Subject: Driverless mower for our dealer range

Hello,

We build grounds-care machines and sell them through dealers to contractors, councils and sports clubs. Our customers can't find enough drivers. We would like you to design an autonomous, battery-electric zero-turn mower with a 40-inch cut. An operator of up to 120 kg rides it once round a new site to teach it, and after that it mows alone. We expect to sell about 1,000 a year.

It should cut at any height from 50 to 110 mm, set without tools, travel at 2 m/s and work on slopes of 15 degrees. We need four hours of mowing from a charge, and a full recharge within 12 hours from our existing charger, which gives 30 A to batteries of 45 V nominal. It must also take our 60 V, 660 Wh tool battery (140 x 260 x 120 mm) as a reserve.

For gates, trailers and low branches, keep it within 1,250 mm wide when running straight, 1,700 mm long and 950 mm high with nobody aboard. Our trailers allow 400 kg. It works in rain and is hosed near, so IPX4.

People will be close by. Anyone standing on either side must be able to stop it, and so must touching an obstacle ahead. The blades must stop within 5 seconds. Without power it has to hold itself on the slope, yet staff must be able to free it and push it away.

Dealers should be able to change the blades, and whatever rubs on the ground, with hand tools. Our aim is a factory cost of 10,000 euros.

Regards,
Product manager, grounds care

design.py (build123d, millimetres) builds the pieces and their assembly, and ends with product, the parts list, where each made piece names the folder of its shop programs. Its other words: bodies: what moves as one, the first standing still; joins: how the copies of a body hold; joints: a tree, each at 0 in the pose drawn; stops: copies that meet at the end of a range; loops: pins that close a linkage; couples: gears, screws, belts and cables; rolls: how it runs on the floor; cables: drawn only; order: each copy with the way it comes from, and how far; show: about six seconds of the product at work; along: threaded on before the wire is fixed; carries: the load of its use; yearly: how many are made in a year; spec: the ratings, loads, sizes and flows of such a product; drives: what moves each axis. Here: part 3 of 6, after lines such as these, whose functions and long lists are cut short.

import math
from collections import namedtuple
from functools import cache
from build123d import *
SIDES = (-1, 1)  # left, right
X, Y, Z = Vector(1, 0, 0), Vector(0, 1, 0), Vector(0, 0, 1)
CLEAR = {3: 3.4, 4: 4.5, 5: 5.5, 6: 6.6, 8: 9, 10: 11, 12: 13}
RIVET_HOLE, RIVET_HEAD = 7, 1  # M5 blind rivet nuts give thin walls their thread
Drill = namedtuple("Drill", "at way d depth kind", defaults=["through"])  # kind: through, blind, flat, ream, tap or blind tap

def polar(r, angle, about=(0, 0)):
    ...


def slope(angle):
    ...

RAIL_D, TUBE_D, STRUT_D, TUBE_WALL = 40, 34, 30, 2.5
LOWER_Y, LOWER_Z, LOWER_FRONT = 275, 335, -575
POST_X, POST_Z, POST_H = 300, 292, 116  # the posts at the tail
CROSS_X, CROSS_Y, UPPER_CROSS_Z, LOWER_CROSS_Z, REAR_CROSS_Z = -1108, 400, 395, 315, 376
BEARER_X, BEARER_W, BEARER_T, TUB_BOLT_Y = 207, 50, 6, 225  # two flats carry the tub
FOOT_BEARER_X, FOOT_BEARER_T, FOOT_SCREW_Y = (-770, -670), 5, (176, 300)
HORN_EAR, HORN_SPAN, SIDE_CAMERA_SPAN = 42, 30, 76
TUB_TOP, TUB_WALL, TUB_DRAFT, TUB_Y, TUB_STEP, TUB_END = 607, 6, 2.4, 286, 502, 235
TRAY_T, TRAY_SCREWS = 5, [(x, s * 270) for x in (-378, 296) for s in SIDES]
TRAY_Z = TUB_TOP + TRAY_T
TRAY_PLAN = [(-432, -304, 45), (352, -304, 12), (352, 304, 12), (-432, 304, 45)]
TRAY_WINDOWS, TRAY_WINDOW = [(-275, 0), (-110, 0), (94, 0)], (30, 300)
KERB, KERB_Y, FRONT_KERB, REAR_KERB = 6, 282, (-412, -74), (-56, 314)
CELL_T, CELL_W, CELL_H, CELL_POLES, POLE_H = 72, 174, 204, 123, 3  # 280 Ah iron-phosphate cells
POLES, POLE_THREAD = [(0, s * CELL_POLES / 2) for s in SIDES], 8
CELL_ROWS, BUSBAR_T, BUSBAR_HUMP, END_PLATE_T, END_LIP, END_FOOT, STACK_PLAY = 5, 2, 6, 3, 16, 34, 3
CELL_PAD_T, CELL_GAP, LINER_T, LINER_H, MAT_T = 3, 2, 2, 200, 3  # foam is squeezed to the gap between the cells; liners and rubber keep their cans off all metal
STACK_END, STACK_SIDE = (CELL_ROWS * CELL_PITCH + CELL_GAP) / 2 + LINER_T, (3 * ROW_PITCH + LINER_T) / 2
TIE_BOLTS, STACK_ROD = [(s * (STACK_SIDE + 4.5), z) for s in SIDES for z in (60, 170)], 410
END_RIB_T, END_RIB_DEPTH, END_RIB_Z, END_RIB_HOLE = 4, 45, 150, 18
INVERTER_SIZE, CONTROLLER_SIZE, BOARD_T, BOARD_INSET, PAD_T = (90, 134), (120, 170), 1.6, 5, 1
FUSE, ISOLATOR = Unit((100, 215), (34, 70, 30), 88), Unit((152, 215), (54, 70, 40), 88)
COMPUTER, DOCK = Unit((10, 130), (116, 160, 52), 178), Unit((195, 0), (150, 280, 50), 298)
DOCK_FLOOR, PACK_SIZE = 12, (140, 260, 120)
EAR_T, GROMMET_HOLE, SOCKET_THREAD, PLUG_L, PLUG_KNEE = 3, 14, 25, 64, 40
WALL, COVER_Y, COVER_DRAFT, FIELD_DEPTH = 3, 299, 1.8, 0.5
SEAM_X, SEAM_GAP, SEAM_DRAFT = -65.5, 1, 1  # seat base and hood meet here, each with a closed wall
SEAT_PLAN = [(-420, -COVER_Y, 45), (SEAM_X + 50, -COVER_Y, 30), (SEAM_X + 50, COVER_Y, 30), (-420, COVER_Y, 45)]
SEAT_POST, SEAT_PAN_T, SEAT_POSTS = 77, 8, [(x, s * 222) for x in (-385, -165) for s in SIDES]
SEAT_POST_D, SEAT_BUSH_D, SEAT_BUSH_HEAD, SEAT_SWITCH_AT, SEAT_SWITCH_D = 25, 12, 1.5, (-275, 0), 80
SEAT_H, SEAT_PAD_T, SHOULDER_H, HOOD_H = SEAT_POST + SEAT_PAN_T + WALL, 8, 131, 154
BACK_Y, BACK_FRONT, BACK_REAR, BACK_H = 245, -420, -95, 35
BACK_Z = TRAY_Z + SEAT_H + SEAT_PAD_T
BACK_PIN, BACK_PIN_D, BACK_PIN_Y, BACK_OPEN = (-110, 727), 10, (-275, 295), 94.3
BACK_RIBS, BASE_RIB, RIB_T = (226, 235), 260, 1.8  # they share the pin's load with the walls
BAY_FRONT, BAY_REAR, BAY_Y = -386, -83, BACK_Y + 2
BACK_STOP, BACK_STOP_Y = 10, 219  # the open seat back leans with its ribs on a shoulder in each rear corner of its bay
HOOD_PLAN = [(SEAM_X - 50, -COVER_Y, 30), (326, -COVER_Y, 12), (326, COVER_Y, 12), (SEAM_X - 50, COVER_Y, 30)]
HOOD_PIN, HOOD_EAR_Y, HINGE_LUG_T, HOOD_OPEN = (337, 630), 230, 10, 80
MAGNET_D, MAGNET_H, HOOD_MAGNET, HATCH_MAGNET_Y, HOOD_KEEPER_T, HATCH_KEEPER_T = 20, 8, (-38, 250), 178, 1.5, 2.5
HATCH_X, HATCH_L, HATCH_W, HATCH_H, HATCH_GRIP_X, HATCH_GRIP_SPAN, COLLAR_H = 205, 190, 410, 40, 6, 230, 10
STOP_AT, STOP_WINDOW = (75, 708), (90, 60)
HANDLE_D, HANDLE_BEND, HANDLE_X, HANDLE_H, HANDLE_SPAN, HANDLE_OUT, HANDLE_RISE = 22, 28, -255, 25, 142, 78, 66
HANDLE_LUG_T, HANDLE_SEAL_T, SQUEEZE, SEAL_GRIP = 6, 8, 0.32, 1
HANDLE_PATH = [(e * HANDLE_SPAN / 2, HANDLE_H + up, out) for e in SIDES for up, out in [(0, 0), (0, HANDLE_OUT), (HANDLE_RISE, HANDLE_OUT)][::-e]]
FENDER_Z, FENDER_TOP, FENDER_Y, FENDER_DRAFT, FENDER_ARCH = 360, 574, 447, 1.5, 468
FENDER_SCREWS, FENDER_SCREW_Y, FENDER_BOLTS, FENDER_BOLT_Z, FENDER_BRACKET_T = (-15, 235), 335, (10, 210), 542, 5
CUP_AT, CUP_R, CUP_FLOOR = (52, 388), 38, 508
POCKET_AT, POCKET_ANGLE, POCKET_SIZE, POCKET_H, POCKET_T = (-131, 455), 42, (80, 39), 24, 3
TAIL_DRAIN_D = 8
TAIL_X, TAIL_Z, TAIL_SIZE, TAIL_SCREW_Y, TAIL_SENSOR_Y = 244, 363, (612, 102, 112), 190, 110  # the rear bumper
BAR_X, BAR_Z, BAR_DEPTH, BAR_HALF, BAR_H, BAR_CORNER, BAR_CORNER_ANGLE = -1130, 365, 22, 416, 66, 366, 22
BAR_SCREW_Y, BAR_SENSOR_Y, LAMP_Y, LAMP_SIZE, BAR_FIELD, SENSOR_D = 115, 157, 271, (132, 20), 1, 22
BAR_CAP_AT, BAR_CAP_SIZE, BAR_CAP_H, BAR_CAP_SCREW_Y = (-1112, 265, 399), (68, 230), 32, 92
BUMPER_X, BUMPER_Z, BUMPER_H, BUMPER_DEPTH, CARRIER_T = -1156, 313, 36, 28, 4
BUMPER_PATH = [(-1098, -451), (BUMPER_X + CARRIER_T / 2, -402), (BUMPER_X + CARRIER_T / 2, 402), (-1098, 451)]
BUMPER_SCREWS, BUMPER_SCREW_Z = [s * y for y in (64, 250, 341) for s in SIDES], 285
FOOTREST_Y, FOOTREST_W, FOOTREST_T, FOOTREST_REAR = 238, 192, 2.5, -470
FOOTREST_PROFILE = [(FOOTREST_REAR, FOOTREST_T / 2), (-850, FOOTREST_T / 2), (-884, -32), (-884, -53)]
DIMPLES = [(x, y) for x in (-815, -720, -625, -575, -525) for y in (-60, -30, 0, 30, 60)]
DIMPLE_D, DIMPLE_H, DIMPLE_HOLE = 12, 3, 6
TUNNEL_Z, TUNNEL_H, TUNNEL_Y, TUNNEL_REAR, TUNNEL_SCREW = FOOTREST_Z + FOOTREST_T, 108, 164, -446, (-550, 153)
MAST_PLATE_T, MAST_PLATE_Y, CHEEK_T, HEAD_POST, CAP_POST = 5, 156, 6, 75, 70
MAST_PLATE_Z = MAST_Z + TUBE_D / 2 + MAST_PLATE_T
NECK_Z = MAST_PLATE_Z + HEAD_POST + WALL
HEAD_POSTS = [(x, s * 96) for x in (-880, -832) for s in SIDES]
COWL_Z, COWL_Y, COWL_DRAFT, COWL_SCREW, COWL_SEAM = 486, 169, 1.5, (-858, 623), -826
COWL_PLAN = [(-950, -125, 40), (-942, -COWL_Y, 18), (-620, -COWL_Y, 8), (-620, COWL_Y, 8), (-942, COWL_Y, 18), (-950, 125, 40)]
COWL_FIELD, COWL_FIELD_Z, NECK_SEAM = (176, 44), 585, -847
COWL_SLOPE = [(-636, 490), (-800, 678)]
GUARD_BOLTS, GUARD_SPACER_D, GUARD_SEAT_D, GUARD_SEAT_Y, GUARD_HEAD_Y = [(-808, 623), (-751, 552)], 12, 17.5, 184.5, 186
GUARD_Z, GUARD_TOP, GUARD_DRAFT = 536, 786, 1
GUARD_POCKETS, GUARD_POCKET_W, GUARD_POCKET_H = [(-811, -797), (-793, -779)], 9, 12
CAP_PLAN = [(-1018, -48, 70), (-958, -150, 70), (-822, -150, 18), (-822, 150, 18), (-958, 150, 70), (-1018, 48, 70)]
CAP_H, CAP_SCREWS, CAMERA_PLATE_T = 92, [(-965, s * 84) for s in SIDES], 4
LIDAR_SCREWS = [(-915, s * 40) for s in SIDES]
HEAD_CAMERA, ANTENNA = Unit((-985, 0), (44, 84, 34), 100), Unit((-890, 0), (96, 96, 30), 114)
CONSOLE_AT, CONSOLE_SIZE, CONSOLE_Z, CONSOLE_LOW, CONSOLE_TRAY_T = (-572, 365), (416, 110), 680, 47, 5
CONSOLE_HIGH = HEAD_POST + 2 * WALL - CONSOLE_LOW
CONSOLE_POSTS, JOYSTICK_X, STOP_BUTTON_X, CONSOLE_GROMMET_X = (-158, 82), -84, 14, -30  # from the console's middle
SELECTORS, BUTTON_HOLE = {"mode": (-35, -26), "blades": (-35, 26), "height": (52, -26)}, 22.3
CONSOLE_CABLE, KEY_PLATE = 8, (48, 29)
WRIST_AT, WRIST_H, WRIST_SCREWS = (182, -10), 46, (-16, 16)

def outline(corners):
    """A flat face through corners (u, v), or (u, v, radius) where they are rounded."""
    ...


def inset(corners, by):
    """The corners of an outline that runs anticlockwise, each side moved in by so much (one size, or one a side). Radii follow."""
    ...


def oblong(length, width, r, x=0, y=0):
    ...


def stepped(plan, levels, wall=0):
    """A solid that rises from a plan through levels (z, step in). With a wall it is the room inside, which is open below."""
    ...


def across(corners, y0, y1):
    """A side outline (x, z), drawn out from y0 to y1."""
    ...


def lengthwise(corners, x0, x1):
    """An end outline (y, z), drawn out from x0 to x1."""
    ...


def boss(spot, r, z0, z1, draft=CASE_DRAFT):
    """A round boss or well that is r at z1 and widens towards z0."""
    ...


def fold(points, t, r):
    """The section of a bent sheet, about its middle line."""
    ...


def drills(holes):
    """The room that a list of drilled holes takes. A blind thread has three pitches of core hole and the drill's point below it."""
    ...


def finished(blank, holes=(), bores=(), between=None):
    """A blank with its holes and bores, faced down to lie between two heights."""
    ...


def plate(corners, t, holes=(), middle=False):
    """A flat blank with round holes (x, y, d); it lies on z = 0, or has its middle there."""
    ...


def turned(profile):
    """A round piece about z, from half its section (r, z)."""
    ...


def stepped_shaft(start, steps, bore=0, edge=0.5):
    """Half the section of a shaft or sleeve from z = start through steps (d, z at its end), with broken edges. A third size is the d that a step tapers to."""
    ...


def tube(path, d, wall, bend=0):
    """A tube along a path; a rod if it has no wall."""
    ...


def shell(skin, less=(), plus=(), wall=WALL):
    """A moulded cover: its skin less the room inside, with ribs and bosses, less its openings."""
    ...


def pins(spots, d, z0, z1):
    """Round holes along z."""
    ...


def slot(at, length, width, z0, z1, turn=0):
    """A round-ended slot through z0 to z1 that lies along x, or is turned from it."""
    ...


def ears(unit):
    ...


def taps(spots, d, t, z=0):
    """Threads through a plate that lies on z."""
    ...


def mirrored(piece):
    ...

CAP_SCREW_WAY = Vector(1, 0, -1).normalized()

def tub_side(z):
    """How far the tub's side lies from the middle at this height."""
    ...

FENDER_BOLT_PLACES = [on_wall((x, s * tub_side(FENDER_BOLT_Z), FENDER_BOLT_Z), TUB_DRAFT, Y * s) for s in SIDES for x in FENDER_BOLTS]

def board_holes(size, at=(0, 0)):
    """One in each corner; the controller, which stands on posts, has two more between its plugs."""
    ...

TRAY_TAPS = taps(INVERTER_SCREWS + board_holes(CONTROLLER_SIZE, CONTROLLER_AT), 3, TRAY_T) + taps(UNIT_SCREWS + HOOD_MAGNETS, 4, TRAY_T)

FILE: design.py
def make_tray():
    """It shuts the cells in; four screws hold it, and it lifts off once the leads from below are off their terminals. Fuses and boards stand on it, and it spreads the inverters' heat to the tub."""
    # a film of non-setting sealant on the tub's cast rim keeps splash out; it is not drawn
    with BuildPart() as tray:
        add(plate(TRAY_PLAN, TRAY_T, [(*spot, CLEAR[6]) for spot in TRAY_SCREWS] + [(*spot, CLEAR[8]) for spot in SEAT_POSTS]))
        with BuildSketch():
            with Locations(*TRAY_WINDOWS):
                SlotOverall(TRAY_WINDOW[1], TRAY_WINDOW[0], rotation=90)
        extrude(amount=TRAY_T, mode=Mode.SUBTRACT)
    return finished(tray.part, TRAY_TAPS)


def make_kerb(ends):
    """A rubber strip just inside a cover's rim. Water that creeps under the rim, or runs down between the two covers, drains off outside it."""
    plan = oblong(ends[1] - ends[0], 2 * KERB_Y, 16, sum(ends) / 2)
    with BuildPart() as kerb:
        add(plate(plan, KERB))
        add(plate(inset(plan, KERB), KERB), mode=Mode.SUBTRACT)
    return kerb.part


HINGE_LUG_TAP = taps([(0, 0)], 6, HINGE_LUG_T, -HINGE_LUG_T)


def make_hinge_lug():
    foot = TRAY_Z - HOOD_PIN[1]
    return finished(Pos(0, 0, -HINGE_LUG_T) * plate([(-9, foot), (9, foot), (9, 9, 8.5), (-9, 9, 8.5)], HINGE_LUG_T), HINGE_LUG_TAP)


HANDLE_FEET = [HANDLE_PATH[k][:2] for k in (0, -1)]
HANDLE_LUG_PLAN, HANDLE_SEAL_HOLES = [(-108, 0), (108, 0), (108, 66, 10), (-108, 66, 10)], [(*spot, HANDLE_D - SEAL_GRIP) for spot in HANDLE_FEET]

def make_handle_lug():
    """It leans in as the seat base's wall does."""
    return plate(HANDLE_LUG_PLAN, HANDLE_LUG_T, [(*spot, CLEAR[8]) for spot in HANDLE_FEET])


def make_handle_seal():
    """Foam between lug and seat base that shuts the notch round the handle."""
    return plate(HANDLE_LUG_PLAN, HANDLE_SEAL_T, HANDLE_SEAL_HOLES)


def make_window_trim():
    with BuildPart() as trim:
        for z0, z1, grow in ((-2, 0, 6), (0, TRAY_T, 0), (TRAY_T, TRAY_T + 2, 6)):
            with BuildSketch(Plane.XY.offset(z0)):
                SlotOverall(TRAY_WINDOW[1] + grow, TRAY_WINDOW[0] + grow, rotation=90)
                SlotOverall(TRAY_WINDOW[1] - 4, TRAY_WINDOW[0] - 4, rotation=90, mode=Mode.SUBTRACT)
            extrude(amount=z1 - z0)
    return trim.part


def make_end_plate():
    """It presses on the cells at x = 0 and its lip holds them down. Its foot is bolted down with the tub once the rods are tight, through slots that take up the stack's length."""
    t, top = END_PLATE_T, CELL_H + 2 * MAT_T + END_PLATE_T / 2
    half = [(245, -1), (245, 24), (279, 44, 6), (279, CELL_H - 18, 6), (255, CELL_H - 6), (255, top + t)]
    with BuildPart() as end:
        extrude(Plane.XZ * fold([(-END_LIP, top), (t / 2, top), (t / 2, t / 2), (END_FOOT, t / 2)], t, t), amount=279, both=True)
        add(lengthwise(half + [(-p[0], *p[1:]) for p in half[::-1]], -END_LIP - 1, 50), mode=Mode.INTERSECT)
        add(drills([Drill((0, y, z), X, CLEAR[8], t) for y, z in TIE_BOLTS]), mode=Mode.SUBTRACT)
        add([slot((BEARER_X - STACK_END, s * TUB_BOLT_Y), CLEAR[8] + STACK_PLAY, CLEAR[8], 0, t) for s in SIDES], mode=Mode.SUBTRACT)
    return end.part


def make_end_rib():
    """Stitch-welded on edge across an end plate, it carries the rods' pull to the middle row. The tub's screws and their key pass through its holes."""
    half = [(STACK_SIDE + 10, 0), (STACK_SIDE + 10, 12, 4), (TUB_BOLT_Y, END_RIB_DEPTH, 20)]
    holes = [(s * TUB_BOLT_Y, BEARER_X - STACK_END - END_PLATE_T, END_RIB_HOLE) for s in SIDES]
    return plate(half + [(-p[0], *p[1:]) for p in half[::-1]], END_RIB_T, holes, middle=True)


CELL_PAD_PLAN, FLOOR_MAT_PLAN, LIP_PAD_PLAN = oblong(CELL_W - 8, CELL_H - 8, 4), oblong(2 * STACK_END, 2 * STACK_SIDE, 6), oblong(END_LIP - 4, 500, 2)
ROW_LINER_PLAN, END_LINER_PLAN = oblong(2 * (STACK_END - LINER_T), LINER_H, 3), oblong(2 * STACK_SIDE, LINER_H, 3)


def make_cell_pad():
    """Self-adhesive on both faces. It takes up the cells' tolerance and their swelling."""
    return plate(CELL_PAD_PLAN, CELL_PAD_T)


def make_row_liner():
    return plate(ROW_LINER_PLAN, LINER_T)


def make_end_liner():
    return plate(END_LINER_PLAN, LINER_T)


def make_floor_mat():
    return plate(FLOOR_MAT_PLAN, MAT_T)


def make_lip_pad():
    return plate(LIP_PAD_PLAN, MAT_T)


def make_cell(poles=True):
    with BuildPart() as cell:
        with BuildSketch():
            RectangleRounded(CELL_T, CELL_W, 4)
        extrude(amount=CELL_H)
        chamfer(cell.edges().group_by(Axis.Z)[-1], 3)
        add(pins(POLES, 16, CELL_H, CELL_H + POLE_H) if poles else Solid.make_box(24, 80, 10, Plane((-12, -40, CELL_H))))
        if poles:
            add(pins(POLES, 6, CELL_H + POLE_H - POLE_THREAD, CELL_H + POLE_H), mode=Mode.SUBTRACT)
    return cell.part


def make_busbar(span):
    """Slots take up the poles' spacing, and the hump gives as the cells breathe. It is coated, but for its two ends."""
    t, end = BUSBAR_T, span / 2 + 12
    with BuildPart() as bar:
        extrude(Plane.XZ * fold([(-end, t / 2), (-13, t / 2), (0, t / 2 + BUSBAR_HUMP), (13, t / 2), (end, t / 2)], t, t), amount=15, both=True)
        add(Pos(0, 0, -1) * plate(oblong(2 * end, 30, 5), 20), mode=Mode.INTERSECT)
        add([slot((s * span / 2, 0), CLEAR[6] + 2, CLEAR[6], 0, t) for s in SIDES], mode=Mode.SUBTRACT)
    return bar.part


def board_plan(size):
    return oblong(*size, 3)


def make_board(size):
    return plate(board_plan(size), BOARD_T, [(*spot, 3.2) for spot in board_holes(size)])


THERMAL_PAD_HOLES = [(*spot, CLEAR[3]) for spot in board_holes(INVERTER_SIZE)]


def make_thermal_pad():
    return plate(board_plan(INVERTER_SIZE), PAD_T, THERMAL_PAD_HOLES)


def stud_spot(unit, k):
    """A terminal stud, from k = -1 to 1 along the box's longer side."""
    length, width, _ = unit.size
    return (0.4 * k * length, 0) if length > width else (0, 0.3 * k * width)


def make_unit(unit, r=4, studs=0, fins=0):
    """A bought box with a screw ear at each end; it may have terminal studs or cooling fins on top."""
    length, width, height = unit.size
    with BuildPart() as box:
        add(plate(oblong(16, unit.span + 14, 6), EAR_T, [(0, s * unit.span / 2, CLEAR[4]) for s in SIDES]))
        add(plate(oblong(length, width, r), height))
        if studs:
            add(pins([stud_spot(unit, 2 * k / (studs - 1) - 1) for k in range(studs)], 8, height, height + 12))
        if fins:
            with Locations((0, 0, height)), GridLocations(0, width / (fins + 1), 1, fins):
                Box(length, width / (fins + 1) / 2, 16, mode=Mode.SUBTRACT)
    return box.part


def make_isolator():
    with BuildPart() as switch:
        add(make_unit(ISOLATOR, 12, studs=2))
        add([*pins([(0, 0)], 24, ISOLATOR.size[2], ISOLATOR.size[2] + 10), Pos(0, 0, ISOLATOR.size[2] + 10) * plate(oblong(48, 10, 4), 16)])
    return switch.part


def make_pack_dock():
    """Its latch and its two blade contacts are left off"""
    with BuildPart() as dock:
        add(make_unit(DOCK))
        add(Pos(0, 0, DOCK_FLOOR) * plate(oblong(PACK_SIZE[0] + 0.6, PACK_SIZE[1] + 0.6, 14), DOCK.size[2]), mode=Mode.SUBTRACT)
    return dock.part


def make_tool_pack():
    return stepped(oblong(*PACK_SIZE[:2], 14), [(0, 0), (PACK_SIZE[2] - 12, 2), (PACK_SIZE[2], 12)])


# ======== Covers: black ASA mouldings with one wall


def cover_levels():
    return [(0, 0), (SHOULDER_H, SHOULDER_H * slope(COVER_DRAFT)), (HOOD_H, 24)]


def seam_side(way, wall):
    """All that lies behind the seam (way 1) or ahead of it (way -1)."""
    face = lambda z: (SEAM_X + way * (SEAM_GAP / 2 + wall + z * slope(SEAM_DRAFT)), z)
    return across([face(-10), (way * 600, -10), (way * 600, 200), face(200)], -400, 400)


def seat_base_skin(wall=0):
    """A low box under the seat, and a ridge behind it whose ends hold the seat back's pin."""
    low = stepped(oblong(500, 2 * COVER_Y, 45, SEAT_PLAN[0][0] + 250), [(-3, -2.5), (SEAT_H - 14, -2), (SEAT_H - 3, 5), (SEAT_H, 13)], wall)
    ridge = across(inset([(-152, SEAT_H - 15), (0, SEAT_H - 15), (0, HOOD_H - 2), (-104, HOOD_H - 2, 6)], wall), -400, 400)
    half = [(BAY_REAR, BACK_STOP_Y, 2), (BAY_REAR - BACK_STOP, BACK_STOP_Y, 5), (BAY_REAR - BACK_STOP, BAY_Y, 4), (BAY_FRONT, BAY_Y, 4)]
    bay = stepped([(x, -y, r) for x, y, r in half[::-1]] + half, [(SEAT_H - 30, -wall), (HOOD_H + 5, -wall - 2)])
    with BuildPart() as skin:
        add(ridge)
        add(bay, mode=Mode.SUBTRACT)
        add(low)
        add(stepped(SEAT_PLAN, cover_levels(), wall), mode=Mode.INTERSECT)
        add(seam_side(-1, wall), mode=Mode.INTERSECT)
    return skin.part


def seat_base_notches():
    x0, x1 = HANDLE_X - 95, HANDLE_X + 95
    return [across([(x0 + 4, -1), (x1 + 4, -1), (x1, 58, 16), (x0 + 8, 58, 16)], s * 290, s * 305) for s in SIDES]


def rib(y, z0, z1, x0, x1):
    """A lengthwise rib that tapers towards its free edge at z0."""
    half = RIB_T / 2
    return lengthwise([(y - half, z0), (y + half, z0), (y + half + 0.4, z1), (y - half - 0.4, z1)], x0, x1)


def seat_base_moulding():
    ribs = [rib(s * BASE_RIB, BACK_PIN[1] - TRAY_Z - 16, HOOD_H, -150, -60) & seat_base_skin(1) for s in SIDES]
    return shell(seat_base_skin, seat_base_notches() + pins(SEAT_POSTS, SEAT_BUSH_D + 0.4, SEAT_H - WALL - 1, SEAT_H + 1) + pins([SEAT_SWITCH_AT], GROMMET_HOLE, SEAT_H - WALL - 1, SEAT_H + 1), ribs)


SEAT_BASE_HOLES = [Drill((BACK_PIN[0], y, BACK_PIN[1] - TRAY_Z), -Y, BACK_PIN_D + 0.2, deep) for y, deep in ((COVER_Y, 60), (-BACK_Y, 19))]


def make_seat_base():
    return finished(seat_base_moulding(), SEAT_BASE_HOLES)


def make_seat_pan():
    """It carries the rider under the seat base's top."""
    return plate(oblong(253, 482, 12, -271.5), SEAT_PAN_T, [(*spot, CLEAR[8]) for spot in SEAT_POSTS] + [(*SEAT_SWITCH_AT, GROMMET_HOLE + 6)])


SEAT_POST_SECTION = stepped_shaft(0, [(SEAT_POST_D, SEAT_POST)])
SEAT_POST_HOLES = [Drill((0, 0, 0), Z, 8, 18, "blind tap"), Drill((0, 0, SEAT_POST), -Z, 8, 18, "blind tap")]
SEAT_BUSH = stepped_shaft(-WALL, [(SEAT_BUSH_D, 0), (22, SEAT_BUSH_HEAD)], 8.5, 0.3)


def make_seat_post():
    return finished(turned(SEAT_POST_SECTION), SEAT_POST_HOLES)


def make_seat_bush():
    """The screw clamps it on the pan, and its head holds the seat base."""
    return turned(SEAT_BUSH)


def make_seat_switch():
    """A flat cushion in the pad's middle; its lead leaves by the spigot."""
    r, spigot = SEAT_SWITCH_D / 2, GROMMET_HOLE / 2 - 0.1
    return turned([(0, -12), (spigot, -12), (spigot, 0), (r, 0), (r, SEAT_PAD_T - 1, 2), (0, SEAT_PAD_T)])


SEAT_PAD_PLAN, SEAT_PAD_HOLES = oblong(262, 2 * BACK_Y + 2, 20, -276), [(*spot, 24) for spot in SEAT_POSTS] + [(*SEAT_SWITCH_AT, SEAT_SWITCH_D + 2)]


def make_seat_pad():
    return plate(SEAT_PAD_PLAN, SEAT_PAD_T, SEAT_PAD_HOLES)


def seat_back_skin(wall=0):
    with BuildPart() as skin:
        add(stepped(oblong(BACK_REAR - BACK_FRONT, 2 * BACK_Y, 20, (BACK_REAR + BACK_FRONT) / 2), [(0, 0), (BACK_H - 11, 1), (BACK_H, 14)], wall))
        add(stepped(oblong(196, 384, 16, -236), [(BACK_H - 6, -3), (BACK_H + 6, 3), (BACK_H + 10, 10)], wall))
        add(stepped(oblong(22, 56, 6, -121, 190), [(BACK_H - 6, -1), (BACK_H + 7, 1.5)], wall))  # a block beside the right cheek
        add(stepped(oblong(130, 300, 8, -236), [(BACK_H + 8 - wall, 2 - wall), (BACK_H + 12, -2 - wall)]), mode=Mode.SUBTRACT)  # the sunk label field
        add(stepped(oblong(60, 56, 4, BACK_FRONT - 6), [(BACK_H - 11 - wall, 4 - wall), (BACK_H + 1, -wall)]), mode=Mode.SUBTRACT)  # the thumb notch
    return skin.part


def seat_back_notches():
    return [lengthwise([(-200, -1), (200, -1), (0, 14, 1200)], BACK_FRONT - 1, BACK_FRONT + 8)]


def seat_back_moulding():
    ribs = [rib(s * y, 0, BACK_H, BACK_FRONT, BACK_REAR) & seat_back_skin(1) for s in SIDES for y in BACK_RIBS]
    return shell(seat_back_skin, seat_back_notches(), ribs)


SEAT_BACK_HOLES = [Drill((BACK_PIN[0], s * (BACK_Y + 1), BACK_PIN[1] - BACK_Z), -Y * s, BACK_PIN_D + 0.5, 24) for s in SIDES]


def make_seat_back():
    return finished(seat_back_moulding(), SEAT_BACK_HOLES)


def make_seat_pin():
    return tube([(0, BACK_PIN_Y[0], 0), (0, BACK_PIN_Y[1], 0)], BACK_PIN_D, 0)


def rear_hood_skin(wall=0):
    with BuildPart() as skin:
        add(stepped(HOOD_PLAN, cover_levels(), wall))
        add(seam_side(1, wall), mode=Mode.INTERSECT)
        add(stepped(oblong(HATCH_L - 7, HATCH_W - 7, 20, HATCH_X), [(HOOD_H - 6, 0), (HOOD_H + COLLAR_H, 0.8)], wall))  # the collar under the hatch
    return skin.part


def hood_ear_wedges():
    y = HOOD_EAR_Y + 2.8
    return [lengthwise([(s * (y - 2.3), 0), (s * (y + 2.3), 0), (s * (y + 1.6), 52), (s * (y - 1.6), 52)], 323.5, 370) for s in SIDES]


HOOD_TAIL = polar((HOOD_PIN[1] - TRAY_Z) / math.sin(math.radians(HOOD_OPEN - 18)), 18)  # it meets the tray when the hood is open
HATCH_MAGNETS = [(HATCH_X + HATCH_GRIP_X, s * HATCH_MAGNET_Y) for s in SIDES]


def hood_windows():
    """The side openings for the stop paddles, which slides form."""
    return [Solid.make_loft([Plane.XZ.offset(-s * y) * outline(oblong(STOP_WINDOW[0] + grow, STOP_WINDOW[1] + grow, 6, STOP_AT[0], STOP_AT[1] - TRAY_Z)).outer_wire() for y, grow in ((291.5, 0), (340, 3))], ruled=True) for s in SIDES]


def hood_mouth():
    return stepped(oblong(HATCH_L - 22, 2 * HATCH_MAGNET_Y - 30, 14, HATCH_X), [(HOOD_H + COLLAR_H - WALL, 0), (HOOD_H + 20, -0.3)])


def rear_hood_moulding():
    x, z = HOOD_PIN[0], HOOD_PIN[1] - TRAY_Z
    ear = across([(x - 15, 0), (x, 0), (x + 14, z - 10), (x + HOOD_TAIL[0], z + HOOD_TAIL[1]), (x - 15, z + 32)], -300, 300)
    return shell(rear_hood_skin, [hood_mouth(), *hood_windows(), *pins(HATCH_MAGNETS, CLEAR[4], HOOD_H, HOOD_H + 20)], [ear & wedge for wedge in hood_ear_wedges()])


REAR_HOOD_HOLES = [Drill((HOOD_PIN[0], s * (HOOD_EAR_Y + 6), HOOD_PIN[1] - TRAY_Z), -Y * s, 8.5, 6) for s in SIDES]


def make_rear_hood():
    return finished(rear_hood_moulding(), REAR_HOOD_HOLES)


def make_hood_keeper():
    """It is glued inside the hood's front wall while it lies on its magnet. The check cord is tied through its hole."""
    t, wall = HOOD_KEEPER_T, lambda z: SEAM_X + SEAM_GAP / 2 - HOOD_MAGNET[0] + WALL + HOOD_KEEPER_T / 2 + (MAGNET_H + z) * slope(SEAM_DRAFT)
    with BuildPart() as keeper:
        extrude(Plane.XZ * fold([(12, t / 2), (wall(t / 2), t / 2), (wall(36), 36)], t, t), amount=16, both=True)
        add(pins([(-14, 0)], 4, 0, t), mode=Mode.SUBTRACT)
    return keeper.part


def hatch_skin(wall=0):
    return stepped(oblong(HATCH_L, HATCH_W, 24), [(0, 0), (HATCH_H - 15, 0.8), (HATCH_H, 20)], wall)


HATCH_GRIP_SCREWS = [(HATCH_GRIP_X, s * HATCH_GRIP_SPAN / 2) for s in SIDES]


def make_hatch():
    field = stepped(oblong(72, 150, 14, HATCH_GRIP_X), [(HATCH_H - FIELD_DEPTH, 3), (HATCH_H + FIELD_DEPTH, -3)])  # sunk under the grip
    return shell(hatch_skin, [field, *pins(HATCH_GRIP_SCREWS, CLEAR[5], HATCH_H - 5, HATCH_H + 1)])


def make_hatch_keeper():
    """A strap under the grip's screws whose two feet lie on the magnets."""
    t = HATCH_KEEPER_T
    top, foot = HATCH_H - WALL - t / 2, COLLAR_H + MAGNET_H + t / 2
    half = [(HATCH_MAGNET_Y - 18, top), (HATCH_MAGNET_Y - 18, foot), (HATCH_MAGNET_Y + 12, foot)]
    with BuildPart() as keeper:
        extrude(Plane.YZ.offset(HATCH_GRIP_X) * fold([(-y, z) for y, z in half[::-1]] + half, t, t), amount=12, both=True)
        add(pins(HATCH_GRIP_SCREWS, CLEAR[5], top - t, top + t), mode=Mode.SUBTRACT)
    return keeper.part


def make_hatch_grip():
    """A bridge handle with a threaded bush in each foot."""
    end = HATCH_GRIP_SPAN / 2 + 20
    arch = [(-end, 0), (-78, 0), (-66, 13, 10), (0, 22, 260), (66, 13, 10), (78, 0), (end, 0), (end, 11, 3), (0, 29, 700), (-end, 11, 3)]
    return finished(lengthwise(arch, -13, 13), [Drill((0, y, 0), Z, 5, 9, "flat") for _, y in HATCH_GRIP_SCREWS])


def make_stop_switch():
    """A recessed housing that snaps into the hood's side; z points out of it."""
    length, height = STOP_WINDOW
    with BuildPart() as housing:
        add(Pos(0, 0, -26) * plate(oblong(length - 0.4, height - 0.4, 6), 26))
        add(plate(oblong(length + 3, height + 3, 7), 1))
        add(Pos(0, 0, -3.7) * plate(oblong(length + 1, 20, 1), 0.6))  # the barbs
        add(Pos(0, 0, -22) * plate(oblong(length - 5, height - 5, 4), 24), mode=Mode.SUBTRACT)
    return housing.part


def make_stop_paddle():
    return stepped(oblong(STOP_WINDOW[0] - 6, 28, 4, y=13), [(-22, 0), (5, 0), (8, 2.5)])


HANDLE_HOLES = [Drill(HANDLE_PATH[k], Z, 8, 16, "blind tap") for k in (0, -1)]


def make_grab_handle():
    return finished(tube(HANDLE_PATH, HANDLE_D, 0, HANDLE_BEND), HANDLE_HOLES)


def fender_skin(wall=0):
    """The right fender: a flat band beside the tub, and a facet that falls from it to the outer wall."""
    profile = lambda knee, top: inset([(-330, 300), (340, 300), (340, top), (knee, top, 110), (-330, top - (knee + 330) * slope(POCKET_ANGLE))], wall)
    rows = [(270, -98, FENDER_TOP), (352, -98, FENDER_TOP), (452, -76, FENDER_TOP - 27)]
    plan = [(-219, 200, 10), (303, 200, 10), (303, FENDER_Y, 20), (-190, FENDER_Y, 30), (-219, 400, 60)]
    with BuildPart() as skin:
        add(Solid.make_loft([Plane.XZ.offset(-y) * outline(profile(knee, top)).outer_wire() for y, knee, top in rows], ruled=True))
        add(stepped(plan, [(FENDER_Z, 0), (600, (600 - FENDER_Z) * slope(FENDER_DRAFT))], wall), mode=Mode.INTERSECT)
        add(boss(CUP_AT, CUP_R - 3 + wall, 590, CUP_FLOOR - wall, 2.5), mode=Mode.SUBTRACT)  # the cup holder
    return skin.part


def fender_notches():
    arch = across([(-230, FENDER_Z - 1), (275, FENDER_Z - 1), (272, FENDER_ARCH), (-76, FENDER_ARCH, 20), (-150, 402, 30), (-196, 374), (-230, FENDER_Z + 2)], 280, 460)
    return [arch, lengthwise([(280, FENDER_Z - 1), (460, FENDER_Z - 1), (460, FENDER_ARCH), (416, FENDER_ARCH), (366, 425), (280, 425)], 265, 320)]


def tub_beside():
    return lengthwise([(150, 340), (tub_side(340) + 2, 340), (tub_side(600) + 2, 600), (150, 600)], -400, 400)


def fender_face(side):
    """The inside of the outer wall at the sensor pocket; z points into the fender."""
    lean = math.radians(FENDER_DRAFT)
    y = FENDER_Y - (POCKET_AT[1] - FENDER_Z) * math.tan(lean) - WALL / math.cos(lean)
    into = Vector(0, -side * math.cos(lean), -math.sin(lean))
    along = X * math.cos(math.radians(POCKET_ANGLE)) + Vector(0, -side * math.sin(lean), math.cos(lean)) * math.sin(math.radians(POCKET_ANGLE))
    return Plane((POCKET_AT[0], side * y, POCKET_AT[1]), x_dir=along, z_dir=into)


def fender_window():
    return fender_face(1) * stepped(oblong(*POCKET_SIZE, 5), [(-50, -3), (0.5, 0)])


def make_right_fender():
    screws = pins([(x, FENDER_SCREW_Y) for x in FENDER_SCREWS], CLEAR[5], FENDER_TOP - 5, FENDER_TOP + 1)
    return shell(fender_skin, [*fender_notches(), tub_beside(), fender_window(), *screws])


def make_left_fender():
    return mirrored(make_right_fender())


def pocket_skin(wall=0):
    return stepped(oblong(POCKET_SIZE[0] + 2 * POCKET_T, POCKET_SIZE[1] + 2 * POCKET_T, 7), [(0, 0), (POCKET_H, 2)], wall)


POCKET_SENSOR = (-20, 0)


def make_fender_pocket():
    with BuildPart() as pocket:
        add(plate(oblong(POCKET_SIZE[0] + 9, POCKET_SIZE[1] + 9, 8), POCKET_T))
        add(pocket_skin())
        add([pocket_skin(POCKET_T), *pins([POCKET_SENSOR], SENSOR_D, 5, POCKET_H)], mode=Mode.SUBTRACT)
    return pocket.part


FENDER_MIDDLE = sum(FENDER_SCREWS) / 2
FENDER_BRACKET_TAPS = taps([(x - FENDER_MIDDLE, FENDER_SCREW_Y) for x in FENDER_SCREWS], 5, FENDER_BRACKET_T, FENDER_TOP - WALL - FENDER_BRACKET_T)


def make_fender_bracket():
    t, (spot, out) = FENDER_BRACKET_T, FENDER_BOLT_PLACES[-1]
    top, off = FENDER_TOP - WALL - t / 2, t / 2 / math.cos(math.radians(TUB_DRAFT))
    with BuildPart() as bracket:
        extrude(Plane.YZ * fold([(tub_side(528) + off, 528), (tub_side(top) + off, top), (FENDER_SCREW_Y + 9, top)], t, t), amount=140, both=True)
        add(drills([Drill((x - FENDER_MIDDLE, spot.Y, spot.Z), out, CLEAR[6], t + 1) for x in FENDER_BOLTS]), mode=Mode.SUBTRACT)
    return finished(bracket.part, FENDER_BRACKET_TAPS)


TAIL_WELLS, TAIL_FLOOR = [(s * TAIL_SCREW_Y, REAR_CROSS_Z - TAIL_Z) for s in SIDES], POST_X + TUBE_D / 2 + RIVET_HEAD - TAIL_X
TAIL_SENSORS = [(s * TAIL_SENSOR_Y, -8) for s in SIDES] + [(0, -8)]  # the middle one is the rear camera


def tail_skin(wall=0):
    """The rear bumper; z points to the rear."""
    with BuildPart() as skin:
        add(stepped(oblong(*TAIL_SIZE[:2], 20), [(0, 0), (TAIL_SIZE[2] - 22, 2.5), (TAIL_SIZE[2], 16)], wall))
        add([boss(spot, 7 + wall, TAIL_SIZE[2] + 1, TAIL_FLOOR + WALL - wall) for spot in TAIL_WELLS], mode=Mode.SUBTRACT)
    return skin.part


def tail_notches():
    """Room for the two posts."""
    return [across([(s * LOWER_Y - 24, -1), (s * LOWER_Y + 24, -1), (s * LOWER_Y + 22.5, TAIL_FLOOR + 4, 18), (s * LOWER_Y - 22.5, TAIL_FLOOR + 4, 18)], -60, 60) for s in SIDES]


def rear_bumper_moulding():
    return shell(tail_skin, tail_notches() + pins(TAIL_WELLS, CLEAR[5], TAIL_FLOOR - 1, TAIL_FLOOR + 5) + pins(TAIL_SENSORS, SENSOR_D, TAIL_SIZE[2] - 5, TAIL_SIZE[2] + 1))


REAR_BUMPER_HOLES = [Drill((s * TAIL_SIZE[0] / 2, 0, POST_X - TAIL_X), -X * s, TAIL_DRAIN_D, 6) for s in SIDES]


def make_rear_bumper():
    return finished(rear_bumper_moulding(), REAR_BUMPER_HOLES)


BAR_WELLS = [(s * BAR_SCREW_Y, 0) for s in SIDES]


def lamp_bar_skin(wall=0):
    """z points forward, x along the bar."""
    corner = BAR_DEPTH - (BAR_HALF + 10 - BAR_CORNER) * slope(BAR_CORNER_ANGLE)
    ends = [(-BAR_HALF - 10, -9), (BAR_HALF + 10, -9), (BAR_HALF + 10, corner + 2), (BAR_CORNER - 10, BAR_DEPTH + 2 + 10 * slope(BAR_CORNER_ANGLE)), (10 - BAR_CORNER, BAR_DEPTH + 2 + 10 * slope(BAR_CORNER_ANGLE)), (-BAR_HALF - 10, corner + 2)]
    with BuildPart() as skin:
        add(stepped(oblong(2 * BAR_HALF, BAR_H, 24), [(0, 0), (BAR_DEPTH - 4, 0.8), (BAR_DEPTH, 5)], wall))
        add(across(inset(ends, wall), -50, 50), mode=Mode.INTERSECT)
        add(stepped(oblong(2 * BAR_CORNER - 14, 44, 12), [(BAR_DEPTH - BAR_FIELD - wall, -wall), (BAR_DEPTH + 1, -2 - wall)]), mode=Mode.SUBTRACT)
        add([boss(spot, 5.2 + wall * 0.8, BAR_DEPTH, WALL - wall) for spot in BAR_WELLS], mode=Mode.SUBTRACT)
    return skin.part


def corner_sensor(side):
    """Where a sensor sits on the bar's slanted end, and the way that it looks."""
    y = BAR_CORNER + 26
    return Vector(side * y, 0, BAR_DEPTH + 2 - 26 * slope(BAR_CORNER_ANGLE)), Vector(side * slope(BAR_CORNER_ANGLE), 0, 1).normalized()


def lamp_bar_moulding():
    windows = [Solid.extrude(Pos(0, 0, 8) * outline(oblong(*LAMP_SIZE, LAMP_SIZE[1] / 2 - 0.5, s * LAMP_Y)), Z * 20) for s in SIDES]
    return shell(lamp_bar_skin, windows + pins(BAR_WELLS, CLEAR[5], -1, 5) + pins([(s * BAR_SENSOR_Y, 0) for s in SIDES], SENSOR_D, 8, 30))


LAMP_BAR_HOLES = [Drill(spot, -out, SENSOR_D, WALL + 1) for spot, out in map(corner_sensor, SIDES)]


def make_lamp_bar():
    return finished(lamp_bar_moulding(), LAMP_BAR_HOLES)


def make_lamp():
    with BuildPart() as lamp:
        add(stepped(oblong(LAMP_SIZE[0] - 0.2, LAMP_SIZE[1] - 0.2, LAMP_SIZE[1] / 2 - 0.6), [(0, 0), (WALL, 0), (WALL + 1.5, 1.5)]))
        add(Pos(0, 0, -12) * plate(oblong(LAMP_SIZE[0] + 8, LAMP_SIZE[1] + 8, 6), 12))
    return lamp.part


def make_ultrasonic_sensor():
    """It snaps into a hole in a wall of 3 mm, whose face lies on z = 0."""
    r = SENSOR_D / 2 - 0.05
    return turned([(0, -18), (r - 1, -18), (r - 1, -8), (r + 0.5, -WALL - 0.1), (r, -WALL - 0.1), (r, 0), (17, 0), (16, 3), (12, 5), (10, 5), (10, 3.5), (8, 3.5), (8, 5), (0, 5)])


def make_horn_sensor():
    """An ultrasonic sensor in its horn, with a ribbed foot; z points out of the mouth."""
    with BuildPart() as horn:
        add(stepped(oblong(52, 54, 20), [(0, 0), (90, -2)]))
        add(stepped(oblong(51, 53, 19), [(66, 11), (91, -0.5)]), mode=Mode.SUBTRACT)
        add(turned([(0, 65), (12, 65), (11, 71), (8.5, 71), (8.5, 69.5), (7, 69.5), (7, 71), (0, 71)]))
        add(plate(oblong(46, 32, 5, y=HORN_EAR - 9), EAR_T, [(s * HORN_SPAN / 2, HORN_EAR, CLEAR[4]) for s in SIDES]))
        add([lengthwise([(20, 2), (HORN_EAR + 5, 2), (20, 44)], x - 1, x + 1) for x in (-22, -6, 6, 22)])
    return horn.part


def make_side_camera():
    with BuildPart() as camera:
        add(plate(oblong(SIDE_CAMERA_SPAN + 10, 14, 5), EAR_T, [(s * SIDE_CAMERA_SPAN / 2, 0, CLEAR[4]) for s in SIDES]))
        add(stepped(oblong(64, 30, 8), [(0, 0), (76, 0), (80, 2)]))
        add(Pos(0, 0, 79) * plate(oblong(54, 20, 4), 2), mode=Mode.SUBTRACT)  # the window
    return camera.part


def bar_cap_skin(wall=0):
    return stepped(oblong(*BAR_CAP_SIZE, 18), [(0, 0), (16.6, 0.6), (BAR_CAP_H, 16)], wall)


CAP_TUBE = Vector(CROSS_X - BAR_CAP_AT[0], 0, UPPER_CROSS_Z - BAR_CAP_AT[2])  # the cross tube, seen from the cap
CAP_SPACER = 20
CAP_SCREW_REACH = TUBE_D / 2 + RIVET_HEAD + CAP_SPACER + WALL


def bar_cap_notches():
    with BuildPart() as saddle:
        add(Plane(CAP_TUBE - Y * 120, z_dir=Y) * Solid.make_cylinder(TUBE_D / 2, 240))
        add(Plane(CAP_TUBE - Y * 120, z_dir=Y) * Solid.make_cylinder(TUBE_D / 2 + 1.2, 12))
        add(Plane(CAP_TUBE + Y * 108, z_dir=Y) * Solid.make_cylinder(TUBE_D / 2 + 1.2, 12))
    return [saddle.part]


def bar_cap_moulding():
    ribs = [lengthwise([(y - 0.9, 0), (y + 0.9, 0), (y + 1.3, BAR_CAP_H), (y - 1.3, BAR_CAP_H)], -40, 40) & bar_cap_skin(1) for y in (-BAR_CAP_SCREW_Y + 8, BAR_CAP_SCREW_Y - 8)]
    return shell(bar_cap_skin, bar_cap_notches(), ribs)


BAR_CAP_HOLES = [Drill(CAP_TUBE + Y * s * BAR_CAP_SCREW_Y - CAP_SCREW_WAY * (CAP_SCREW_REACH + 0.5), CAP_SCREW_WAY, CLEAR[5], 5) for s in SIDES]


def make_bar_cap():
    return finished(bar_cap_moulding(), BAR_CAP_HOLES)


def make_bumper_carrier():
    low, top = BUMPER_Z - BUMPER_H / 2, BUMPER_Z + BUMPER_H / 2
    with BuildPart() as carrier:
        extrude(Pos(0, 0, low) * fold(BUMPER_PATH, CARRIER_T, 8), amount=top - low, dir=Z)
        add(lengthwise([(-356, 276, 4), (356, 276, 4), (360, low + 1), (-360, low + 1)], BUMPER_X, BUMPER_X + CARRIER_T))
        add(drills([Drill((BUMPER_X, y, BUMPER_SCREW_Z), X, CLEAR[6], CARRIER_T) for y in BUMPER_SCREWS]), mode=Mode.SUBTRACT)
    return carrier.part


def make_safety_edge():
    """A rubber contact strip that follows its carrier, with a cap on each end."""
    def section(end, towards, side, proud=0):
        near, far, half = -side * CARRIER_T / 2, -side * (CARRIER_T / 2 + BUMPER_DEPTH + proud), BUMPER_H / 2 + proud
        way = (Vector(*towards) - Vector(*end)).normalized()
        return Plane((*end, BUMPER_Z), x_dir=Z.cross(way), z_dir=way) * outline([(near, -half), (far, -half, 16), (far, half, 16), (near, half)]), way

    with BuildPart() as edge:
        with BuildLine() as path:
            FilletPolyline(*[(x, y, BUMPER_Z) for x, y in BUMPER_PATH], radius=8 + CARRIER_T / 2)
        sweep(section(*BUMPER_PATH[:2], -1)[0], path.wire())
        for s in SIDES:
            face, way = section(*BUMPER_PATH[::-s][:2], s, 1.5)
            extrude(face, amount=22, dir=way)
    return edge.part


FOOTREST_HOLES = [(x, s * (FOOT_SCREW_Y[1] - FOOTREST_Y)) for x in FOOT_BEARER_X for s in SIDES]
FOOTREST_RIVETS = [(TUNNEL_SCREW[0], s * (FOOTREST_Y - TUNNEL_SCREW[1])) for s in SIDES]  # one on each edge, so that it fits either side


def footrest_blank():
    return Solid.extrude(Plane.XZ.offset(FOOTREST_W / 2) * fold(FOOTREST_PROFILE, FOOTREST_T, FOOTREST_T), Y * FOOTREST_W)


def make_footrest():
    """Punched dimples give the sole its grip."""
    t, top = FOOTREST_T, DIMPLE_D / 2
    with BuildPart() as rest:
        add(footrest_blank())
        add([Solid.make_cone(top + DIMPLE_H, top, DIMPLE_H, Plane((*spot, t))) for spot in DIMPLES])
        add([Solid.make_cone(top + DIMPLE_H, top, DIMPLE_H, Plane((*spot, 0))) for spot in DIMPLES], mode=Mode.SUBTRACT)
        add(pins(DIMPLES, DIMPLE_HOLE, 0, 10) + pins(FOOTREST_HOLES, CLEAR[5], 0, t) + pins(FOOTREST_RIVETS, RIVET_HOLE, 0, t), mode=Mode.SUBTRACT)
    return rest.part


TUNNEL_WELLS = [(TUNNEL_SCREW[0], s * TUNNEL_SCREW[1]) for s in SIDES]

def tunnel_skin(wall=0):
    section = lambda x, top: Plane.YZ.offset(x) * outline(inset([(-TUNNEL_Y - 4, -10), (TUNNEL_Y + 4, -10), (TUNNEL_Y - 26, 55), (105, top, 8), (-105, top, 8), (26 - TUNNEL_Y, 55)], wall)).outer_wire()
    with BuildPart() as skin:
        add(Solid.make_loft([section(-780, TUNNEL_H + 6), section(TUNNEL_REAR + 10, TUNNEL_H - 10)], ruled=True))
        add(across([(-800, -1 if wall else 0), (TUNNEL_REAR + 10 * bool(wall), -1 if wall else 0), (TUNNEL_REAR - 4 + 14 * bool(wall), 130), (-800, 130)], -200, 200), mode=Mode.INTERSECT)
        add([boss(spot, 5.5 + wall, 90, RIVET_HEAD + WALL - wall) for spot in TUNNEL_WELLS], mode=Mode.SUBTRACT)
    return skin.part


def tunnel_notches():
    """Its front is cut to the slope of the cowl."""
    (x0, z0), (x1, z1) = COWL_SLOPE
    return [across([(-820, -2), (x0 + 4, -2), (x0 + 2, z0 - TUNNEL_Z), (x1 + 2, z1 - TUNNEL_Z), (-820, z1 - TUNNEL_Z)], -200, 200)]


def make_tunnel():
    return shell(tunnel_skin, tunnel_notches() + pins(TUNNEL_WELLS, CLEAR[5], -1, 5))


# ======== Sensor head and console


def cowl_skin(wall=0):
    neck = [(-931, -92, 8), (-856, -142, 14), (-812, -142, 10), (-812, 142, 10), (-856, 142, 14), (-931, 92, 8)]
    with BuildPart() as skin:
        add(stepped(COWL_PLAN, [(COWL_Z, 0), (640, (640 - COWL_Z) * slope(COWL_DRAFT)), (657, 16)], wall))
        add(across(inset([(-1000, 470), (COWL_SLOPE[0][0] + 1, 470), *COWL_SLOPE, (-1000, COWL_SLOPE[1][1])], wall), -200, 200), mode=Mode.INTERSECT)
        add(stepped(neck, [(648, 0), (NECK_Z, 1.5)], wall))
    return skin.part


def cowl_notches():
    """The open chin, and room for the actuator under the tunnel cover."""
    return [across([(-980, COWL_Z - 1), (-749, COWL_Z - 1), (-812, 557), (-980, 557)], -200, 200), lengthwise([(-62, COWL_Z - 1), (62, COWL_Z - 1), (58, 552, 12), (-58, 552, 12)], -720, -600)]


def lidar_bay():
    return stepped(oblong(130, 146, 4, -935), [(MAST_PLATE_Z, 0), (NECK_Z + 2, -3)])


def cowl_field(reach=2):
    """The sunk field on the front, which a slide forms."""
    front = facing((COWL_PLAN[0][0] + (COWL_FIELD_Z - COWL_Z) * slope(COWL_DRAFT), 0, COWL_FIELD_Z), Vector(-1, 0, slope(COWL_DRAFT)), -Y)
    return front * stepped(oblong(*COWL_FIELD, 20), [(-FIELD_DEPTH, FIELD_DEPTH / 4), (reach, -reach / 4)])


def cowl_moulding():
    seams = [lengthwise([(s * y, z) for y, z in ((COWL_Y - 0.8, COWL_Z), (180, COWL_Z), (180, 645), (COWL_Y - 0.8 - 159 * slope(COWL_DRAFT), 645))], COWL_SEAM - 0.7, COWL_SEAM + 0.7) for s in SIDES]
    seams += [lengthwise([(s * y, z) for y, z in ((140.9, 657), (150, 657), (150, NECK_Z + 1), (139.7, NECK_Z + 1))], NECK_SEAM - 0.7, NECK_SEAM + 0.7) for s in SIDES]
    return shell(cowl_skin, [*cowl_notches(), lidar_bay(), cowl_field(), *seams, *pins(HEAD_POSTS, CLEAR[5], NECK_Z - 5, NECK_Z + 1), *pins([(-838, 0)], 30, NECK_Z - 5, NECK_Z + 1)])


COWL_SEAT_Y = 164.6
COWL_HOLES = [hole for s in SIDES for hole in (
    Drill((COWL_SCREW[0], s * COWL_Y, COWL_SCREW[1]), -Y * s, 12, COWL_Y - COWL_SEAT_Y, "flat"), Drill((COWL_SCREW[0], s * COWL_Y, COWL_SCREW[1]), -Y * s, CLEAR[5], 8),
    *(Drill((x, s * COWL_Y, z), -Y * s, GUARD_SPACER_D + 1, 8) for x, z in GUARD_BOLTS))]


def make_cowl():
    return finished(cowl_moulding(), COWL_HOLES)


def make_lidar():
    """Its dark window leans out at the top."""
    front = lambda z, x, half: Pos(0, 0, z) * outline([(x, -half, 14), (-876, -half, 4), (-876, half, 4), (x, half, 14)]).outer_wire()
    return finished(Solid.make_loft([front(0, -962, 66), front(70, -982, 73)], ruled=True), [Drill((*spot, 0), Z, 5, 10, "flat") for spot in LIDAR_SCREWS])


CAMERA_PLATE_TAPS = taps(ears(HEAD_CAMERA) + ears(ANTENNA), 4, CAMERA_PLATE_T)


def make_camera_plate():
    holes = [(*spot, CLEAR[5]) for spot in HEAD_POSTS + CAP_SCREWS] + [(-838, 0, 18)]
    return finished(plate(inset(CAP_PLAN, WALL + 0.6), CAMERA_PLATE_T, holes), CAMERA_PLATE_TAPS)


def make_head_camera():
    """A camera behind a pod with its lens hood."""
    nose = Plane((-HEAD_CAMERA.size[0] / 2, 0, 19), x_dir=Y, z_dir=-X)
    with BuildPart() as camera:
        add(make_unit(HEAD_CAMERA))
        add(nose * plate(oblong(66, 38, 8), 26))
        add(nose * stepped(oblong(60, 32, 6), [(14, 5), (27, 0)]), mode=Mode.SUBTRACT)
        add(nose * turned([(0, 13), (11, 13), (10, 23), (7, 23), (6, 21), (0, 22)]))
    return camera.part


def head_cap_skin(wall=0):
    return stepped(CAP_PLAN, [(0, 0), (CAP_H - 13, 3), (CAP_H - 4, 9), (CAP_H, 16)], wall)


def head_cap_notches():
    return [lengthwise([(-35, -1), (35, -1), (33.5, 43, 8), (-33.5, 43, 8)], -1030, -1008)]


CAP_BOSS_Z = CAMERA_PLATE_T + CAP_POST
HEAD_CAP_TAPS = [Drill((*spot, CAP_BOSS_Z), Z, 5, 11, "blind tap") for spot in CAP_SCREWS]


def head_cap_moulding():
    bosses = [boss(spot, 5, CAP_H - 1.5, CAP_BOSS_Z, 1) for spot in CAP_SCREWS]
    nose = CAP_PLAN[0][0]
    rim = lengthwise([(-38, 0), (38, 0), (36.5, 46, 11), (-36.5, 46, 11)], nose - 6, nose + 20) & across([(nose - 5, 0), (nose + 20, 0), (nose + 20, 47), (nose - 3.5, 47)], -50, 50)
    return shell(head_cap_skin, head_cap_notches() + pins(CAP_SCREWS, 4, CAP_BOSS_Z, CAP_H - WALL), bosses + [rim - head_cap_skin(WALL / 2)])


def make_head_cap():
    return finished(head_cap_moulding(), HEAD_CAP_TAPS)


GUARD_SIDE = [(-1060, 758), (-926, 758, 24), (-764, GUARD_Z), (-742, GUARD_Z), (-736, 556, 14), (-912, GUARD_TOP, 50), (-1060, GUARD_TOP)]


def guard_pockets(grow=0):
    """Two are cored from below in each leg."""
    (x0, z0, _), (x1, z1) = GUARD_SIDE[1:3]
    under = lambda x: z0 + (x - x0) * (z1 - z0) / (x1 - x0)
    face = lambda a, b, y, up, out: Wire.make_polygon([(x, y + v * (GUARD_POCKET_W / 2 + out), under(x) + up) for x, v in ((a - out, -1), (b + out, -1), (b + out, 1), (a - out, 1))])
    return [Solid.make_loft([face(a, b, s * GUARD_SEAT_Y, -2, 0.6 + grow), face(a, b, s * GUARD_SEAT_Y, GUARD_POCKET_H + grow, grow)], ruled=True) for a, b in GUARD_POCKETS for s in SIDES]


def guard_casting():
    plan, lean = [(-1045, -194, 178), (-600, -194, 20), (-600, 194, 20), (-1045, 194, 178)], (GUARD_TOP + 1 - GUARD_Z) * slope(GUARD_DRAFT)
    with BuildPart() as guard:
        add(stepped(plan, [(GUARD_Z - 1, 0), (GUARD_TOP + 1, lean)]))
        add(stepped(plan, [(GUARD_Z - 2, 19), (GUARD_TOP + 2, 19 - lean)]), mode=Mode.SUBTRACT)
        add(across(GUARD_SIDE, -200, 200), mode=Mode.INTERSECT)
        add(guard_pockets(), mode=Mode.SUBTRACT)
    return guard.part


GUARD_HOLES = [hole for s in SIDES for x, z in GUARD_BOLTS for hole in (Drill((x, s * 196, z), -Y * s, GUARD_SEAT_D, 196 - GUARD_SEAT_Y, "blind"), Drill((x, s * 196, z), -Y * s, GUARD_SPACER_D, 23))]


def make_guard_rail():
    return finished(guard_casting(), GUARD_HOLES)


def guard_spacer_section():
    """Its head sits in the cone that the drill's point leaves."""
    bore, shank, head, length = CLEAR[6] / 2, GUARD_SPACER_D / 2 - 0.05, GUARD_SEAT_D / 2 - 0.25, GUARD_HEAD_Y - MAST_PLATE_Y - CHEEK_T
    cone = lambda r: (r, length + GUARD_SEAT_Y - GUARD_HEAD_Y - (GUARD_SEAT_D / 2 - r) * slope(31))
    return [(bore + 0.3, 0), (shank - 0.3, 0), (shank, 0.3), cone(shank), cone(head), (head, length - 0.3), (head - 0.3, length), (bore + 0.3, length), (bore, length - 0.3), (bore, 0.3)]


def make_guard_spacer():
    return turned(guard_spacer_section())


def console_skin(height):
    """Either half of the console rises from the band where they meet."""
    return lambda wall=0: stepped(oblong(*CONSOLE_SIZE, 16), [(0, 0), (7, 0.3), (10, 4), (height - 6, 5), (height, 11)], wall)


KEY_SWITCH = (Vector(-CONSOLE_SIZE[0] / 2 + 4.5, 0, (CONSOLE_LOW + 4) / 2), Vector(-(CONSOLE_LOW - 16), 0, 1).normalized())
CONSOLE_PAN_HOLES = [Drill(KEY_SWITCH[0] + KEY_SWITCH[1], -KEY_SWITCH[1], SENSOR_D, 5)]


def console_pan_moulding():
    """Drawn upside down."""
    holes = pins([(x, 0) for x in CONSOLE_POSTS], CLEAR[5], 20, CONSOLE_LOW + 1) + pins([(CONSOLE_GROMMET_X, 0)], GROMMET_HOLE, 20, CONSOLE_LOW + 1)
    return shell(console_skin(CONSOLE_LOW), holes)


def make_console_pan():
    return finished(console_pan_moulding(), CONSOLE_PAN_HOLES)


def make_console_top():
    screws = [(x, 0) for x in CONSOLE_POSTS] + [(WRIST_AT[0], WRIST_AT[1] + y) for y in WRIST_SCREWS]
    holes = pins(screws, CLEAR[5], 20, CONSOLE_HIGH + 1) + pins([(JOYSTICK_X, 0)], 44, 20, CONSOLE_HIGH + 1) + pins([(STOP_BUTTON_X, 0), *SELECTORS.values()], BUTTON_HOLE, 20, CONSOLE_HIGH + 1)
    return shell(console_skin(CONSOLE_HIGH), holes)


def wrist_neck_skin(wall=0):
    """Drawn upside down, from the mouth that the pad shuts."""
    rows = [(-1 if wall else 0, 66, 15, 74), (22, 63, 14, 71), (WRIST_H - wall, 30, 0, 66)]
    return Solid.make_loft([Pos(0, 0, z) * outline(inset(oblong(length, width, 7, x), wall)).outer_wire() for z, length, x, width in rows], ruled=True)


def make_wrist_neck():
    return shell(wrist_neck_skin, pins([(0, y) for y in WRIST_SCREWS], CLEAR[5], WRIST_H - 5, WRIST_H + 1))


def wrist_pad_skin(wall=0):
    with BuildPart() as skin:
        add(stepped(oblong(80, 96, 12), [(0, 0), (30, 1.5), (35, 6)], wall))
        add(Plane((-50, 0, 231 - wall), z_dir=X) * Solid.make_cylinder(200, 100), mode=Mode.SUBTRACT)  # the hollow for the arm
    return skin.part


def make_wrist_pad():
    """Two ribs stand on the neck's rim."""
    ribs = [across([(x - 1, 4), (x + 1, 4), (x + 1.3, 34), (x - 1.3, 34)], -50, 50) & wrist_pad_skin(1) for x in (-18, 18)]
    return shell(wrist_pad_skin, plus=ribs)


def panel_unit(d, inside, outside):
    """A round unit that snaps into a hole d in a wall of 3 mm; outside is the rest of its section."""
    r = d / 2 - 0.05
    return turned([(0, -inside), (r - 1, -inside), (r - 1, -8), (r + 0.5, -WALL - 0.1), (r, -WALL - 0.1), (r, 0), *outside])


def make_rear_camera():
    return panel_unit(SENSOR_D, 28, [(15, 0), (14, 4), (8, 4), (7, 2), (0, 4)])


def make_joystick():
    return panel_unit(44, 40, [(30, 0), (30, 4), (22, 8), (19, 18), (10, 26), (13, 34), (18, 98, 30), (13, 108, 12), (0, 110)])


def make_stop_button():
    return panel_unit(BUTTON_HOLE, 45, [(15, 0), (15, 10), (9, 10), (9, 18), (20, 18), (20, 27, 5), (0, 31)])


def make_selector():
    with BuildPart() as switch:
        add(panel_unit(BUTTON_HOLE, 40, [(14, 0), (14, 6), (11, 8), (0, 8)]))
        add(stepped(oblong(22, 8, 3), [(7, 0), (22, 1)]))
    return switch.part


def make_key_switch():
    with BuildPart() as switch:
        add(panel_unit(SENSOR_D, 30, [(14, 0), (13, 3), (9, 3), (9, 2), (0, 2)]))
        add(plate(oblong(*KEY_PLATE, 3), 1.5))
        with Locations(Location((0, 0, 2), (0, 0, 45))):
            Box(12, 2, 6, mode=Mode.SUBTRACT)
    return switch.part


# ======== Standard parts

HEXAGON = {3: (5.5, 2), 4: (7, 2.8), 5: (8, 3.5), 6: (10, 4), 8: (13, 5.3), 10: (16, 6.4), 12: (18, 7.5), 20: (30, 12.5)}  # across flats, a bolt's head
NUT = {4: (3.2, 5), 5: (4.7, 6.2), 6: (5.2, 7), 8: (6.8, 9.2), 10: (8.4, 11.4), 12: (10.8, 14.4), 20: (18, 24)}  # heights, plain and with a nylon ring
SHOULDER_SCREW = {8: (6, 11, 2.6, 13, 5.5), 10: (8, 13, 2.8, 16, 7)}  # ISO 7379: thread, its length, its neck, the head's diameter and height


def shank(d, length):
    tip = min(0.12 * d, 0.6)
    return turned([(0, 0), (0, -length), (d / 2 - tip, -length), (d / 2, tip - length), (d / 2, 0)])


def hexagon(flats, z0, z1):
    return Solid.extrude(Pos(0, 0, z0) * outline([polar(flats / math.sqrt(3), 60 * k) for k in range(6)]), Z * (z1 - z0))


def screw(head, d, length, socket=0, top=0):
    with BuildPart() as piece:
        add([head, shank(d, length)])
        if socket:
            add(hexagon(socket, top * 0.45, top + 1), mode=Mode.SUBTRACT)
    return piece.part


@cache
def make_hex_bolt(d, length):
    flats, high = HEXAGON[d]
    return screw(hexagon(flats, 0, high) & turned([(0, 0), (flats, 0), (flats / 2 + high / 2, high * 0.7), (flats / 2, high), (0, high)]), d, length)


@cache
def make_cap_screw(d, length):
    r = {3: 2.75, 4: 3.5, 5: 4.25, 6: 5, 8: 6.5}[d]
    return screw(turned([(0, 0), (r, 0), (r, 0.9 * d), (0.9 * r, d), (0, d)]), d, length, 0.8 * d, d)


@cache
def make_button_screw(d, length):
    r, high = {4: 3.8, 5: 4.75, 6: 5.25, 8: 7}[d], 0.55 * d
    return screw(turned([(0, 0), (r, 0), (r, 0.15 * high), (0.9 * r, 0.4 * high), (0.42 * r, high), (0, high)]), d, length, 0.6 * d, high)
